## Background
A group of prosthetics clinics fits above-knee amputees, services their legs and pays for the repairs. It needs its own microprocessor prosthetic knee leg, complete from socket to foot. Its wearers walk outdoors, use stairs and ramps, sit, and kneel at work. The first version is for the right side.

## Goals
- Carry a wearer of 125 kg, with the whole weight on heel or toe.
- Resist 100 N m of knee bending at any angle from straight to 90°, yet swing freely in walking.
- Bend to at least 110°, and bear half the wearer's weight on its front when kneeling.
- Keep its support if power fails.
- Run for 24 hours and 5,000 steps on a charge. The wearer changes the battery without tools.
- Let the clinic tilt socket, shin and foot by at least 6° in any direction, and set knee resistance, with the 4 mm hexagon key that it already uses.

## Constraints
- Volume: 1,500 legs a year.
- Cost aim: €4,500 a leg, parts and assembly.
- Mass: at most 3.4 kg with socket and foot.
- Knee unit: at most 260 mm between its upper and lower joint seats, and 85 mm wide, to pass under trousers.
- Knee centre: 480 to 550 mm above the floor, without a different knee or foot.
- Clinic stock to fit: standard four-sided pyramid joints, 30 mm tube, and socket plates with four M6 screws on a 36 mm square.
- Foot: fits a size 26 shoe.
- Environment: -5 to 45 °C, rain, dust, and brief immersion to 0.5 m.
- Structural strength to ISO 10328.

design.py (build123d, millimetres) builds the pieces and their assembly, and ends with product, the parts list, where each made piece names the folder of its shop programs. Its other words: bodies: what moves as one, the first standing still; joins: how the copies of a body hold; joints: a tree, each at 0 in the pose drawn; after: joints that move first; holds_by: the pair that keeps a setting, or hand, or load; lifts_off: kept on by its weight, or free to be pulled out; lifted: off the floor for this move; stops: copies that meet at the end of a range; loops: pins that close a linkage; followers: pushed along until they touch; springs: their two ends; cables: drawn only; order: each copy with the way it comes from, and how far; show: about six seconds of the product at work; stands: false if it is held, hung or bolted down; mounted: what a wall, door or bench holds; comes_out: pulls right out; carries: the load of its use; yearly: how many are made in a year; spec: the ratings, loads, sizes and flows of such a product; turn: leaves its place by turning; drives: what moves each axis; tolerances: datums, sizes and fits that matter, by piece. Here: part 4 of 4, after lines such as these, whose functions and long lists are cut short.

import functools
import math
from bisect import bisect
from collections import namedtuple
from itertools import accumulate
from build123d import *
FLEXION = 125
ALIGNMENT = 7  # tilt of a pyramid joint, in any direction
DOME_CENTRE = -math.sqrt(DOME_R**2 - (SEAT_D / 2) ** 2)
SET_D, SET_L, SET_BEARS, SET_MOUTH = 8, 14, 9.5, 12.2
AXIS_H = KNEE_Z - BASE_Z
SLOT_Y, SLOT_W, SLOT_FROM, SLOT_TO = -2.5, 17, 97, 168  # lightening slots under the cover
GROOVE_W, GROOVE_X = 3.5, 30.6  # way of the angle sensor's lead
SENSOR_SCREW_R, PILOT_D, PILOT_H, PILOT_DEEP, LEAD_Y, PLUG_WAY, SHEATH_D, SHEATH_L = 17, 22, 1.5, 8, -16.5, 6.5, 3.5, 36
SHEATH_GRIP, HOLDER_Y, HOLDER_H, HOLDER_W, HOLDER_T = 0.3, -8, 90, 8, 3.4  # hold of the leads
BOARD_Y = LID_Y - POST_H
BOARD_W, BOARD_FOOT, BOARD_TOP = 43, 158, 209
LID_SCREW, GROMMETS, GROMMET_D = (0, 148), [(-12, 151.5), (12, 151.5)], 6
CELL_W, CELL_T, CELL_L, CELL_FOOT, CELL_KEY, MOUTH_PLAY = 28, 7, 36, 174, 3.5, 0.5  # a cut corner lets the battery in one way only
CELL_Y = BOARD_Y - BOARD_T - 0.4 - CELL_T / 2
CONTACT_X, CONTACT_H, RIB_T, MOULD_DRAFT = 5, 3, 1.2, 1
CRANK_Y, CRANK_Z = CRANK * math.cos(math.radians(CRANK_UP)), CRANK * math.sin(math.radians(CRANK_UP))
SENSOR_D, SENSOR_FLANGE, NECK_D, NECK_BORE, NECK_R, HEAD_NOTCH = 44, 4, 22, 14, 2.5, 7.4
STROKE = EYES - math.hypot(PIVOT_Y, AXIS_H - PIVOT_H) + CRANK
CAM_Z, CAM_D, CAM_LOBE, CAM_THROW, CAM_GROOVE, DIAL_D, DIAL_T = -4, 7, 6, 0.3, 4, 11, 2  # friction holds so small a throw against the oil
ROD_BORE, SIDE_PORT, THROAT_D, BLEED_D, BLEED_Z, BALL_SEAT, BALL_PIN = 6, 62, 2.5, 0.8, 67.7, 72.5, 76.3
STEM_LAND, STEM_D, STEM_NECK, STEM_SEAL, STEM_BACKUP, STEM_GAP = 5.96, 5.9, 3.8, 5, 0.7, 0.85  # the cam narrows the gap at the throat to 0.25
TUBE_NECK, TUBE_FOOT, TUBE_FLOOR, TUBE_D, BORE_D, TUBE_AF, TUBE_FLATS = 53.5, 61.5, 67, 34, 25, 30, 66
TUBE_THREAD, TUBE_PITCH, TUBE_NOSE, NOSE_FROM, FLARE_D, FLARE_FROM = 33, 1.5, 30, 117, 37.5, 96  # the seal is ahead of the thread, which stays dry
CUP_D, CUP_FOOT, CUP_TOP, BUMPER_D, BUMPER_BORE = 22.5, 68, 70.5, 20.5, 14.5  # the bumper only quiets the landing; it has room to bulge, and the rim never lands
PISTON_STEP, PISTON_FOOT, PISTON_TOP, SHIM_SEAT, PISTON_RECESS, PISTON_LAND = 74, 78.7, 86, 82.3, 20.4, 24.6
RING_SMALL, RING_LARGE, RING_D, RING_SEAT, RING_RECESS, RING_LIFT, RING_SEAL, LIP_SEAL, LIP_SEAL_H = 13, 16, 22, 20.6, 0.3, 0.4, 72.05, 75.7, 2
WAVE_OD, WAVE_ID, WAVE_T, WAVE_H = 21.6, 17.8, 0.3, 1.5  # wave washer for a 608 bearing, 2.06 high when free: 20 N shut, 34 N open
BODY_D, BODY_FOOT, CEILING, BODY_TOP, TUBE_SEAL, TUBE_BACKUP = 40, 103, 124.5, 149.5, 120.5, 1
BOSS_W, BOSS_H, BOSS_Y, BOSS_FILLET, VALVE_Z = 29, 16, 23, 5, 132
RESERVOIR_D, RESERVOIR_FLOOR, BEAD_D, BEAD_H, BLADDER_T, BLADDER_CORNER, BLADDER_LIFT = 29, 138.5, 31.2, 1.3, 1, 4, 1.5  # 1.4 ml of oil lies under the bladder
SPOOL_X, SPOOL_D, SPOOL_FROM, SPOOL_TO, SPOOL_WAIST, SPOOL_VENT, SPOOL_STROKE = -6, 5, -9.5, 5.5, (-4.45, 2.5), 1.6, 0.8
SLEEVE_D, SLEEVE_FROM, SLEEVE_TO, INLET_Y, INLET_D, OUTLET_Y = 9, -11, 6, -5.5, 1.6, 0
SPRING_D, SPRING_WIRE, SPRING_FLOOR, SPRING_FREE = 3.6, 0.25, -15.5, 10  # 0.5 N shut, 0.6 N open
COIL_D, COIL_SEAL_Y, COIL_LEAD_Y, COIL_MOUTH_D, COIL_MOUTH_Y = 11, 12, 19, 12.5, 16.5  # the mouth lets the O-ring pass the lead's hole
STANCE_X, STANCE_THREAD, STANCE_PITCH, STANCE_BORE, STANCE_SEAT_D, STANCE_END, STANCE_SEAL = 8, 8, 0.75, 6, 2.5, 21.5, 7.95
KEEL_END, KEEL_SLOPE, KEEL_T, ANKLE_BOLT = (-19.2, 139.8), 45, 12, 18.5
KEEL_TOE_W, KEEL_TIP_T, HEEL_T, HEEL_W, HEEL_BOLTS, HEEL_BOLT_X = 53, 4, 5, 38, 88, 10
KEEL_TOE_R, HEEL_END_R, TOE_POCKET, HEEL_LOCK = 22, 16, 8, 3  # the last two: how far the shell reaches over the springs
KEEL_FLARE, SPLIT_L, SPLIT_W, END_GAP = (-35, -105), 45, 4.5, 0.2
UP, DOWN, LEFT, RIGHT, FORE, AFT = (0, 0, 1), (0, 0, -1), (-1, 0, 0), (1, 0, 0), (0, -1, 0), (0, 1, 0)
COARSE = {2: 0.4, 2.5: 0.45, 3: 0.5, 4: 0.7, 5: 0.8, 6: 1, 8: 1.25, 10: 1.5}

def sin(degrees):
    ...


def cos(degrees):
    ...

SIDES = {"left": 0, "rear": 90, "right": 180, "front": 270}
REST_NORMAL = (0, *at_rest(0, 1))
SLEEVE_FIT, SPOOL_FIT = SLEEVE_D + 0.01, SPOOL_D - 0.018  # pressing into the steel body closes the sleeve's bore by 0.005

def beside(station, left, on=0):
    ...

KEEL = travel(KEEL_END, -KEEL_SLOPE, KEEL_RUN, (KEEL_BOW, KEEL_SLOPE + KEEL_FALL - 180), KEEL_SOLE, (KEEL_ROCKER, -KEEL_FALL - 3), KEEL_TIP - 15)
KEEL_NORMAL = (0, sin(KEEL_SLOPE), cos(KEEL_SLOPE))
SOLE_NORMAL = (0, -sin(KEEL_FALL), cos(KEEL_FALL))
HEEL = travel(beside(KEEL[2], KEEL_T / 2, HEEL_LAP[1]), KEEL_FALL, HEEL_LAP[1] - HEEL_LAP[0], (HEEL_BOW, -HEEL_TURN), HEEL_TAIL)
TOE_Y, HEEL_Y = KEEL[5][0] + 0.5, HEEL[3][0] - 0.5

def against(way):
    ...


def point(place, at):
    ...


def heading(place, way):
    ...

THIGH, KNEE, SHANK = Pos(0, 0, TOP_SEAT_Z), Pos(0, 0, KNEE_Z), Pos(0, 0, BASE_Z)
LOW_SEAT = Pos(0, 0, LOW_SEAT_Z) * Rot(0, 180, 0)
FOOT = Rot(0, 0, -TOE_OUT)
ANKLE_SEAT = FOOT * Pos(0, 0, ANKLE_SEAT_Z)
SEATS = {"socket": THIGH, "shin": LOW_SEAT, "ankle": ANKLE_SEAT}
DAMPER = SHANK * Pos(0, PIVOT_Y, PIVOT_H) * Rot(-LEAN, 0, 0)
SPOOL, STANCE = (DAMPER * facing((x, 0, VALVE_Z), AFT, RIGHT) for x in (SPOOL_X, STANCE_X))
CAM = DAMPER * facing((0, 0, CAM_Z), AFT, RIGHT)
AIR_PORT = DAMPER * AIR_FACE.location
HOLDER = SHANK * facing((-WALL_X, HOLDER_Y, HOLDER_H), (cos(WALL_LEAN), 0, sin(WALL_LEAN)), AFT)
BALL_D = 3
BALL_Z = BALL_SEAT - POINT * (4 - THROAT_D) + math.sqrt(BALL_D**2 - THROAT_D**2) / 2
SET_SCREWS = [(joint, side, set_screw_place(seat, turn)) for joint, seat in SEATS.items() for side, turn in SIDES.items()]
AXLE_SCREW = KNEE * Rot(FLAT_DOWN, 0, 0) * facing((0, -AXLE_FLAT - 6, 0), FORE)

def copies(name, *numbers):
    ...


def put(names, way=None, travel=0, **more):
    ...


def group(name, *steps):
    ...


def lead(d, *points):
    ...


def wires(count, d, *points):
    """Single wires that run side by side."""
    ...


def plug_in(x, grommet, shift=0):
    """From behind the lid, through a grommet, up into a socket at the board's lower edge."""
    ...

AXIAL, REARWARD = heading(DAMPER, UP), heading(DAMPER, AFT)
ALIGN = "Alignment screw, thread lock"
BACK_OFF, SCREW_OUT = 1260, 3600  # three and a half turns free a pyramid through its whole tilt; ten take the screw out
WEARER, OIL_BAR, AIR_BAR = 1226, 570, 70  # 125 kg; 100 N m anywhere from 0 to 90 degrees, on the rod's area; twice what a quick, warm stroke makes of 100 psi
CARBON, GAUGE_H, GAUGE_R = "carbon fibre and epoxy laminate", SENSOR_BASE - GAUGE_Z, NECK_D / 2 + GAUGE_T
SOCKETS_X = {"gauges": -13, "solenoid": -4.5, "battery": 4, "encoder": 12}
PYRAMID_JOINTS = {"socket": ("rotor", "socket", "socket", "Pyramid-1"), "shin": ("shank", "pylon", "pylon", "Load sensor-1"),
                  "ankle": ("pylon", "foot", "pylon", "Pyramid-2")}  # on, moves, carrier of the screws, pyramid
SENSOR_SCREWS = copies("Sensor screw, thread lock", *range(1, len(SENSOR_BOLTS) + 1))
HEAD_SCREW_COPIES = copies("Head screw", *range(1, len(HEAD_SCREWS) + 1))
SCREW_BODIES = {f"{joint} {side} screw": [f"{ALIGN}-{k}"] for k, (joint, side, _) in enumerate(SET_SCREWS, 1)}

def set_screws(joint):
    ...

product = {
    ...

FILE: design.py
    "bodies": {
        "rotor": ["Knee rotor-1", "Pyramid-1", *copies("Pyramid screw, thread lock", 1, 2, 3, 4), "Knee axle-1", "Axle set screw-1", "Magnet carrier-1", "Encoder magnet-1", "Upper pin-1", *copies("Thrust washer", 1, 2)],
        "socket": ["Socket-1", "Socket adapter-1", "Socket plate-1", "Suction valve-1", *copies("Socket O-ring", 1, 2, 3, 4), *copies("Socket screw, thread lock", 1, 2, 3, 4)],
        "shank": ["Frame-1", *copies("Knee bush", 1, 2), *copies("Axle cap", 1, 2), *copies("Axle cap screw", 1, 2, 3, 4), "Knee angle encoder-1", *copies("Flexion buffer", 1, 2), "Extension stop-1", "Stop screw-1",
                  *copies("Pivot pin", 1, 2), *copies("Keeper screw", 1, 2), "Protective cover-1", "Kneeling pad-1", "Electronics housing-1", "Housing gasket-1", "Housing lid-1", "Sound vent-1", "Control board-1", *copies("Housing screw", 1, 2, 3, 4), "Lid screw-1", *copies("Grommet", 1, 2),
                  *copies("Sealing washer", 1, 2, 3, 4, 5), *copies("Lid O-ring", 1, 2, 3, 4), *copies("Battery contact", 1, 2), "Load lead sleeve-1", "Cable holder-1", "Battery-1", "Battery cap-1",
                  "Load sensor-1", *copies("Strain gauge", 1, 2), "Gauge potting-1", *SENSOR_SCREWS, "Lower band-1"],
        "cylinder": ["Cylinder tube-1", "Rod bushing-1", "Rod seal-1", "Gland nut-1", "Rod wiper-1", "Tube O-ring-1", "Tube back-up ring-1", "Valve body-1", "Reed valve-1", "Reed screw-1", "Spool sleeve-1", "Spool spring-1", "Solenoid coil-1",
                     "Solenoid O-ring-1", "Solenoid lead sleeve-1", "Stance bezel-1", *copies("Bezel screw", 1, 2), "Fill washer-1", "Fill screw-1", "Bladder-1", "Cylinder head-1", *HEAD_SCREW_COPIES, "Upper eye bush-1", "Air valve-1", "Air cap-1"],
        "rod": ["Piston rod-1", "Lower eye-1", *copies("Lower eye bush", 1, 2), "Check ball pin-1", "Bumper cup-1", "Extension bumper-1", "Piston-1", "Piston O-ring-1", "Lower valve O-ring-1",
                "Upper valve seal-1", "Piston glide band-1", "Swing valve spring-1", *copies("Cushion shim", 1, 2), "Piston nut-1"],
        "swing ring": ["Swing valve ring-1"],
        "ball": ["Check ball-1"],
        "cam": ["Extension cam-1", "Cam O-ring-1", "Cam clip-1"],
        "stem": ["Extension stem-1", "Needle O-ring-1", "Stem back-up ring-1"],
        "needle": ["Stance needle-1", "Needle O-ring-2"],
        "plunger": ["Solenoid plunger-1"],
        "spool": ["Valve spool-1"],
        "pylon": ["Pylon-1", *copies("Tube clamp", 1, 2), *copies("Clamp screw, thread lock", 1, 2)],
        "foot": ["Ankle body-1", "Pyramid-2", *copies("Pyramid screw, thread lock", 5, 6, 7, 8), "Keel-1", "Ankle washer-1", "Ankle bolt, thread lock-1", "Heel spring-1", "Heel wedge-1", *copies("Heel bolt", 1, 2), *copies("Heel nut", 1, 2), "Sock-1", "Foot shell-1"],
        **SCREW_BODIES,
    },
    "joins": [
        ["Suction valve-1", "Socket-1", "glue"], ["Upper pin-1", "Knee rotor-1", "press"], ["Magnet carrier-1", "Knee axle-1", "glue"], ["Encoder magnet-1", "Magnet carrier-1", "glue"],
        ["Knee angle encoder-1", "Axle cap-1", "glue"], ["Heel wedge-1", "Heel spring-1", "glue"], ["Cable holder-1", "Frame-1", "glue"], ["Sound vent-1", "Housing lid-1", "glue"],
        *([bush, "Frame-1", "press"] for bush in copies("Knee bush", 1, 2)), *([pad, "Frame-1", "glue"] for pad in copies("Flexion buffer", 1, 2)),
        *([pin, "Frame-1", "press"] for pin in copies("Pivot pin", 1, 2)),
        ["Protective cover-1", "Frame-1", "glue"], ["Kneeling pad-1", "Electronics housing-1", "glue"],  # both on transfer tape, and peeled off to be changed
        ["Lower band-1", "Load sensor-1", "press"], ["Gauge potting-1", "Load sensor-1", "glue"], *([gauge, "Load sensor-1", "glue"] for gauge in copies("Strain gauge", 1, 2)),
        *([pole, "Electronics housing-1", "glue"] for pole in copies("Battery contact", 1, 2)), ["Battery cap-1", "Electronics housing-1", "press"],
        *([grommet, "Housing lid-1", "snap"] for grommet in copies("Grommet", 1, 2)), *([bush, "Lower eye-1", "press"] for bush in copies("Lower eye bush", 1, 2)),
        ["Upper eye bush-1", "Cylinder head-1", "press"], ["Rod bushing-1", "Cylinder tube-1", "press"], ["Rod wiper-1", "Gland nut-1", "snap"], ["Extension bumper-1", "Bumper cup-1", "press"],
        ["Load lead sleeve-1", "Load sensor-1", "press"], ["Solenoid lead sleeve-1", "Valve body-1", "press"], ["Spool sleeve-1", "Valve body-1", "press"], *([clamp, "Pylon-1", "clamp"] for clamp in copies("Tube clamp", 1, 2)),
    ],
    "joints": [
        {"name": "knee", "type": "hinge", "on": "rotor", "moves": "shank", "at": point(KNEE, (0, 0, 0)), "axis": RIGHT, "range": [0, FLEXION], "holds_by": ["Rod seal-1", "Piston rod-1"], "lifted": True},
        {"name": "upper pivot", "type": "hinge", "on": "rotor", "moves": "cylinder", "at": point(KNEE, (0, CRANK_Y, CRANK_Z)), "axis": RIGHT},
        {"name": "stroke", "type": "slide", "on": "cylinder", "moves": "rod", "at": point(DAMPER, (0, 0, TUBE_FLOOR)), "axis": AXIAL, "range": [0, round(STROKE + 0.1, 1)]},
        {"name": "solenoid", "type": "slide", "on": "cylinder", "moves": "plunger", "at": point(SPOOL, (0, 0, SLEEVE_TO)), "axis": against(REARWARD), "range": [0, SPOOL_STROKE]},
        {"name": "spool", "type": "slide", "on": "cylinder", "moves": "spool", "at": point(SPOOL, (0, 0, 0)), "axis": against(REARWARD), "range": [0, SPOOL_STROKE]},
        {"name": "stance needle", "type": "screw", "on": "cylinder", "moves": "needle", "at": point(STANCE, (0, 0, STANCE_END)), "axis": REARWARD, "pitch": STANCE_PITCH, "range": [-360, 720],
         "holds_by": ["Needle O-ring-2", "Valve body-1"]},
        {"name": "extension cam", "type": "hinge", "on": "rod", "moves": "cam", "at": point(CAM, (0, 0, 0)), "axis": REARWARD, "holds_by": ["Cam O-ring-1", "Lower eye-1"]},
        {"name": "extension stem", "type": "slide", "on": "rod", "moves": "stem", "at": point(DAMPER, (0, 0, STEM_SEAL)), "axis": AXIAL, "range": [0, 2 * CAM_THROW]},
        {"name": "swing valve", "type": "slide", "on": "rod", "moves": "swing ring", "at": point(DAMPER, (0, 0, PISTON_STEP)), "axis": against(AXIAL), "range": [0, RING_LIFT], "holds_by": "load"},
        {"name": "check ball", "type": "slide", "on": "rod", "moves": "ball", "at": point(DAMPER, (0, 0, BALL_Z)), "axis": AXIAL, "range": [0, round(BALL_PIN - BALL_Z - (BALL_D + 1.5) / 2, 2)], "holds_by": "load"},
        # A pyramid joint is set with the leg standing, its dome pressed into the seat by the weight, and comes apart once two screws are out;
        # it turns only as far as the loosened screws let it, and they square it again
        *({"name": f"{joint} pyramid", "type": "ball", "on": on, "moves": moves, "at": point(SEATS[joint], (0, 0, DOME_CENTRE)), "axis": UP if moves == "socket" else DOWN, "lifted": True, "lifts_off": True,
           "range": {"tilt": [-ALIGNMENT, ALIGNMENT], "lean": [-ALIGNMENT, ALIGNMENT], "turn": [-ALIGNMENT, ALIGNMENT]}, "after": {f"{joint} {side} screw": BACK_OFF for side in SIDES},
           "holds_by": [f"{ALIGN}-{4 * k + 1}", post]} for k, (joint, (on, moves, _, post)) in enumerate(PYRAMID_JOINTS.items())),
        *({"name": f"{joint} {side} screw", "type": "screw", "on": PYRAMID_JOINTS[joint][2], "moves": f"{joint} {side} screw", "at": point(place, (0, 0, 0)), "axis": heading(place, UP), "pitch": COARSE[SET_D],
           "range": [0, SCREW_OUT], "comes_out": True} for joint, side, place in SET_SCREWS),
    ],
    "loops": [{"between": ["rod", "shank"], "at": point(DAMPER, (0, 0, 0)), "axis": RIGHT}],
    "stops": [{"joint": "knee", "at": 0, "between": ["Knee rotor-1", "Extension stop-1"]}, {"joint": "knee", "at": FLEXION, "between": ["Knee rotor-1", "Flexion buffer-1"]}],
    # It is the oil's pressure, not a spring, that keeps the stem on its cam
    "followers": [{"joint": "spool", "between": ["Valve spool-1", "Solenoid plunger-1"], "toward": -1}, {"joint": "extension stem", "between": ["Extension stem-1", "Extension cam-1"], "toward": -1}],
    "springs": [{"copy": "Spool spring-1", "from": ["cylinder", point(SPOOL, (0, 0, SPRING_FLOOR))], "to": ["spool", point(SPOOL, (0, 0, SPOOL_FROM))]},
                {"copy": "Swing valve spring-1", "from": ["rod", point(DAMPER, (0, 0, CUP_TOP))], "to": ["swing ring", point(DAMPER, (0, 0, CUP_TOP + WAVE_H))]}],
    "drives": [{"joint": "solenoid", "by": ["Solenoid coil-1", "Solenoid plunger-1"], "rated": 1.1, "peak": 3, "speed": 200}],
    # Rails: VBAT, 3.7 V and 1 A at most, from the battery through J1, a fuse and a reverse-polarity switch; +3V0, 25 mA, from the board's regulator.
    # Solenoid, 4 ohm: VBAT and a low-side MOSFET with flyback diode, J2, solenoid lead; 0.93 A for 10 ms, then pulses hold 0.55 A whatever the cell's voltage:
    # 1.05 N against the spring's 0.62. A day's 5,000 swings of 0.3 s take 0.55 Wh and the electronics 0.7, of the cell's 2.6.
    # Sounder: VBAT and a second MOSFET with flyback diode; it warns of a fault, and from two hours before the cell is flat.
    # Front and rear gauges: +3V0 and two amplifiers, J3, load lead. Angle encoder: +3V0 and an analogue input, J4, encoder lead.
    # The plugs pass the lid's holes and go into the board before the housing is put on; the leads' slack is drawn back through the grommets.
    # The knee has no stop button: without current the spring shuts the spool and the knee stays at stance resistance, unless dirt holds the spool open.
    "cables": [
        *(lead(0.9, ("shank", SHANK, (side * (CONTACT_X + 2.5), CELL_Y, CELL_FOOT - 1.5), (side, 0, 0)), ("shank", SHANK, (side * 13.6, CELL_Y, CELL_FOOT - 6), DOWN), ("shank", SHANK, (x + 3 * side, CELL_Y - 1, 158), (-0.3 * side, 0, -1)),
               ("shank", SHANK, (x, -31.5, 153), AFT), ("shank", SHANK, (x, BOARD_Y + 0.9, BOARD_FOOT - 0.5), UP)) for side, x in ((-1, SOCKETS_X["battery"] - 0.5), (1, SOCKETS_X["battery"] + 0.5))),
        *wires(2, 0.7, ("cylinder", DAMPER, (SPOOL_X - COIL_D / 2 + 1.7, COIL_LEAD_Y, VALVE_Z), LEFT), ("cylinder", DAMPER, (-BOSS_W / 2 - 1, COIL_LEAD_Y, VALVE_Z), LEFT), ("cylinder", DAMPER, (-21.5, 12, VALVE_Z - 2), FORE),
             ("shank", SHANK, (-22, -6, 136), (0, -1, 0.5)), ("shank", SHANK, (-15, -16, 149), (0.6, -0.6, 0.5)), *plug_in(SOCKETS_X["solenoid"], GROMMETS[0], 0.8)),
        lead(1.4, ("shank", SHANK, (0, -GAUGE_R - 0.8, GAUGE_H), (0, -1, 0.1)), ("shank", SHANK, (0, LEAD_Y, -SENSOR_FLANGE - 0.5), UP), ("shank", SHANK, (0, LEAD_Y, 34), UP), ("shank", SHANK, (-10, -16, 50), (-0.4, 0.1, 1)),
             *(("shank", HOLDER, (0, along, HOLDER_T / 2 + 0.1), AFT) for along in (-18, -4, 4)), ("shank", SHANK, (-22, -17, 130), UP), ("shank", SHANK, (-17, -17, 147), (0.4, 0, 1)), *plug_in(SOCKETS_X["gauges"], GROMMETS[0], -0.8)),
        lead(0.8, *(("shank", SHANK, ((GAUGE_R + 0.5) * cos(turn), (GAUGE_R + 0.5) * sin(turn), GAUGE_H - 1.5), (-sin(turn), cos(turn), 0)) for turn in range(90, 271, 45))),
        *wires(3, 0.6, ("shank", SHANK, (GROOVE_X + 1, SLOT_Y, AXIS_H - 5.8), DOWN), ("shank", SHANK, (GROOVE_X + 1, SLOT_Y, SLOT_TO), DOWN), ("shank", SHANK, (26, SLOT_Y, 150), LEFT),
             ("shank", SHANK, (19.5, -8, 148), (-0.5, -1, 0)), ("shank", SHANK, (14, -16, 150.5), (-0.5, -1, 0.2)), *plug_in(SOCKETS_X["encoder"], GROMMETS[1])),
    ],
    "order": [
        group("knee",
              put("Frame-1"),
              put("Knee bush-1", RIGHT, 20), put("Knee bush-2", LEFT, 20), put(copies("Flexion buffer", 1, 2), AFT, 60), put("Cable holder-1", AFT, 45), put("Extension stop-1", REST_NORMAL, 30), put("Stop screw-1", REST_NORMAL, 30),
              group("sensor", put("Load sensor-1"), put("Load lead sleeve-1", UP, 15), put("Strain gauge-1", FORE, 15), put("Strain gauge-2", AFT, 15), put("Gauge potting-1", in_place="poured")),
              put("@sensor", DOWN, 45), put(SENSOR_SCREWS, DOWN, 45), put("Lower band-1", DOWN, 40),

              group("damper",
                    put("Cylinder tube-1"), put("Rod bushing-1", against(AXIAL), 20), put("Tube back-up ring-1", AXIAL, 25), put("Tube O-ring-1", AXIAL, 25),
                    group("rod", put("Piston rod-1"), put("Check ball-1", AXIAL, 20), put("Check ball pin-1", RIGHT, 15),
                          group("cup", put("Bumper cup-1"), put("Extension bumper-1", against(AXIAL), 10)), put("@cup", AXIAL, 25), put("Swing valve spring-1", AXIAL, 25),
                          group("piston", put("Piston-1"), put("Piston O-ring-1", AXIAL, 10), put("Piston glide band-1", AXIAL, 10), put("Upper valve seal-1", against(AXIAL), 12),
                                put("Lower valve O-ring-1", against(AXIAL), 10), put("Swing valve ring-1", against(AXIAL), 15)), put("@piston", AXIAL, 25),
                          put("Cushion shim-1", AXIAL, 12), put("Cushion shim-2", AXIAL, 12), put("Piston nut-1", AXIAL, 12)),
                    put("@rod", AXIAL, 130), put("Rod seal-1", against(AXIAL), 65),
                    group("gland", put("Gland nut-1"), put("Rod wiper-1", against(AXIAL), 10)), put("@gland", against(AXIAL), 65),
                    group("stem", put("Extension stem-1"), put("Needle O-ring-1", against(AXIAL), 15), put("Stem back-up ring-1", against(AXIAL), 15)), put("@stem", against(AXIAL), 70),
                    group("eye", put("Lower eye-1"), put("Lower eye bush-1", RIGHT, 15), put("Lower eye bush-2", LEFT, 15),
                          group("cam", put("Extension cam-1"), put("Cam O-ring-1", against(REARWARD), 8)), put("@cam", REARWARD, 25), put("Cam clip-1", AXIAL, 25)), put("@eye", against(AXIAL), 20),
                    group("valve", put("Valve body-1"), put("Reed valve-1", against(AXIAL), 30), put("Reed screw-1", against(AXIAL), 32), put("Spool spring-1", REARWARD, 45), put("Spool sleeve-1", REARWARD, 40),
                          put("Valve spool-1", REARWARD, 40), group("solenoid", put(["Solenoid coil-1", "Solenoid plunger-1"]), put("Solenoid O-ring-1", against(REARWARD), 10)), put("@solenoid", REARWARD, 25),
                          put("Solenoid lead sleeve-1", LEFT, 12),
                          group("needle", put("Stance needle-1"), put("Needle O-ring-2", against(REARWARD), 15)), put("@needle", REARWARD, 30), put("Stance bezel-1", REARWARD, 10), put(copies("Bezel screw", 1, 2), REARWARD, 15)),
                    put("@valve", AXIAL, 30), put("Bladder-1", AXIAL, 20),
                    group("head", put("Cylinder head-1"), put("Upper eye bush-1", RIGHT, 30), put("Air valve-1", heading(AIR_PORT, UP), 15), put("Air cap-1", heading(AIR_PORT, UP), 12)), put("@head", AXIAL, 15),
                    put(HEAD_SCREW_COPIES, AXIAL, 55), put("Fill washer-1", REARWARD, 12), put("Fill screw-1", REARWARD, 15),
                    group("rotor", put("Knee rotor-1"), put("Pyramid-1", UP, 20), put(copies("Pyramid screw, thread lock", 1, 2, 3, 4), DOWN, 45)), put("@rotor", against(REARWARD), 50), put("Upper pin-1", RIGHT, 45)),
              put("@damper", AFT, 70), put("Pivot pin-1", RIGHT, 35), put("Pivot pin-2", LEFT, 35), put("Keeper screw-1", RIGHT, 25), put("Keeper screw-2", LEFT, 25), put(copies("Thrust washer", 1, 2), UP, 45),
              group("axle", put("Knee axle-1"), put("Magnet carrier-1", RIGHT, 10), put("Encoder magnet-1", RIGHT, 10)), put("@axle", RIGHT, 75), put("Axle set screw-1", heading(AXLE_SCREW, UP), 35),
              group("encoder", put("Axle cap-1"), put("Knee angle encoder-1", LEFT, 10)), put("@encoder", RIGHT, 12), put("Axle cap-2", LEFT, 12),
              put(copies("Axle cap screw", 1, 2), RIGHT, 15), put(copies("Axle cap screw", 3, 4), LEFT, 15),
              group("lid", put("Housing lid-1"), put("Sound vent-1", AFT, 5), put("Housing gasket-1", FORE, 10), put(copies("Lid O-ring", 1, 2, 3, 4), AFT, 5)), put("@lid", FORE, 30), put(copies("Grommet", 1, 2), FORE, 20), put("Control board-1", FORE, 20),
              group("housing", put("Electronics housing-1"), put(copies("Battery contact", 1, 2), AFT, 20)), put("@housing", FORE, 30),
              put(copies("Sealing washer", 1, 2, 3, 4, 5), FORE, 20), put(copies("Housing screw", 1, 2, 3, 4), FORE, 30), put("Lid screw-1", FORE, 25), put("Kneeling pad-1", FORE, 35),
              put("Protective cover-1", FORE, 70), put("Battery-1", UP, 50), put("Battery cap-1", UP, 15)),
        group("foot", put("Keel-1"), put("Heel spring-1", heading(FOOT, against(SOLE_NORMAL)), 40), put(copies("Heel bolt", 1, 2), heading(FOOT, against(SOLE_NORMAL)), 40),
              put(copies("Heel nut", 1, 2), heading(FOOT, SOLE_NORMAL), 20), put("Heel wedge-1", heading(FOOT, RIGHT), 45), put("Sock-1", heading(FOOT, FORE), 220), put("Foot shell-1", heading(FOOT, FORE), 240),
              group("ankle", put("Ankle body-1"), put("Pyramid-2", UP, 20), put(copies("Pyramid screw, thread lock", 5, 6, 7, 8), DOWN, 50)), put("@ankle", heading(FOOT, KEEL_NORMAL), 40),
              put("Ankle washer-1", heading(FOOT, against(KEEL_NORMAL)), 10), put("Ankle bolt, thread lock-1", heading(FOOT, against(KEEL_NORMAL)), 32)),
        group("pylon", put("Pylon-1"), put("Tube clamp-1", UP, 40), put("Tube clamp-2", DOWN, 40), put("Clamp screw, thread lock-1", heading(LOW_SEAT, RIGHT), 30),
              put("Clamp screw, thread lock-2", heading(ANKLE_SEAT, RIGHT), 30)),
        group("socket", put("Socket-1"), put("Suction valve-1", RIGHT, 30), put(copies("Socket O-ring", 1, 2, 3, 4), DOWN, 45)),
        put("@foot"), put("@pylon", UP, 25), *set_screws("ankle"), put("@knee", UP, 25), *set_screws("shin"), put("Socket adapter-1", UP, 25), *set_screws("socket"),
        put("@socket", UP, 45), put("Socket plate-1", UP, 260), put(copies("Socket screw, thread lock", 1, 2, 3, 4), UP, 280),
    ],
    "show": [
        {"move": {"knee": 15}, "seconds": 0.6}, {"move": {"knee": 0}, "seconds": 0.6},  # stance flexion
        {"move": {"solenoid": SPOOL_STROKE}, "seconds": 0.2}, {"move": {"knee": 60}, "seconds": 0.7}, {"move": {"solenoid": 0}, "seconds": 0.1}, {"move": {"knee": 0}, "seconds": 0.7},  # swing
        {"move": {"solenoid": SPOOL_STROKE}, "seconds": 0.2}, {"move": {"knee": FLEXION}, "seconds": 1.5}, {"move": {"solenoid": 0}, "seconds": 0.1}, {"move": {"knee": 0}, "seconds": 1.3},  # kneeling
    ],
    "stands": False,
    "mounted": ["Socket-1"],  # held on the wearer's limb by suction
    "carries": [{"on": ["Keel-1"], "newtons": WEARER, "way": UP}],
    "tolerances": {"Valve spool": {"features": [{"at": [SPOOL_FIT / 2, 0, SPOOL_WAIST[0] - 2], "size": "js5", "ra": 0.2}]},
                   "Spool sleeve": {"features": [{"at": [0, 0, (INLET_Y + OUTLET_Y) / 2], "d": SPOOL_D, "size": "H5", "ra": 0.2}]},
                   "Cylinder tube": {"features": [{"at": [0, 0, FLARE_FROM], "d": BORE_D, "size": "H8", "ra": 0.2}]}},
    "spec": {"grams": 3260,
             "volts": 3.7, "watts": 0.1, "run_hours": 24, "celsius": [-5, 45], "use": "outdoor, wet", "mates": [["Socket adapter-1", "holes 36"]],
             "loads": [{"on": "Heel spring-1", "newtons": WEARER, "way": UP, "at": point(FOOT, (0, HEEL_Y - HEEL_END_R, HEEL[3][1] - HEEL_T))}, {"on": "Kneeling pad-1", "newtons": WEARER / 2, "way": AFT},
                       {"on": "Keel-1", "newtons": WEARER, "way": UP, "at": point(FOOT, (SPLIT_W, *beside(KEEL[4], KEEL_T / 2, -7)))},
                       {"joint": "knee", "newton_metres": 100}, {"in": "Cylinder tube-1", "bar": OIL_BAR}, {"in": "Cylinder head-1", "bar": AIR_BAR}],
             "flows": [{"of": "oil", "bar": OIL_BAR, "in": point(DAMPER, (0, 0, BODY_FOOT)), "out": point(DAMPER, (SPOOL_X, OUTLET_Y, RESERVOIR_FLOOR)), "bore": 1.2,
                        "open": {"solenoid": SPOOL_STROKE}, "shut": {"solenoid": 0, "stance needle": -360}}]},
}
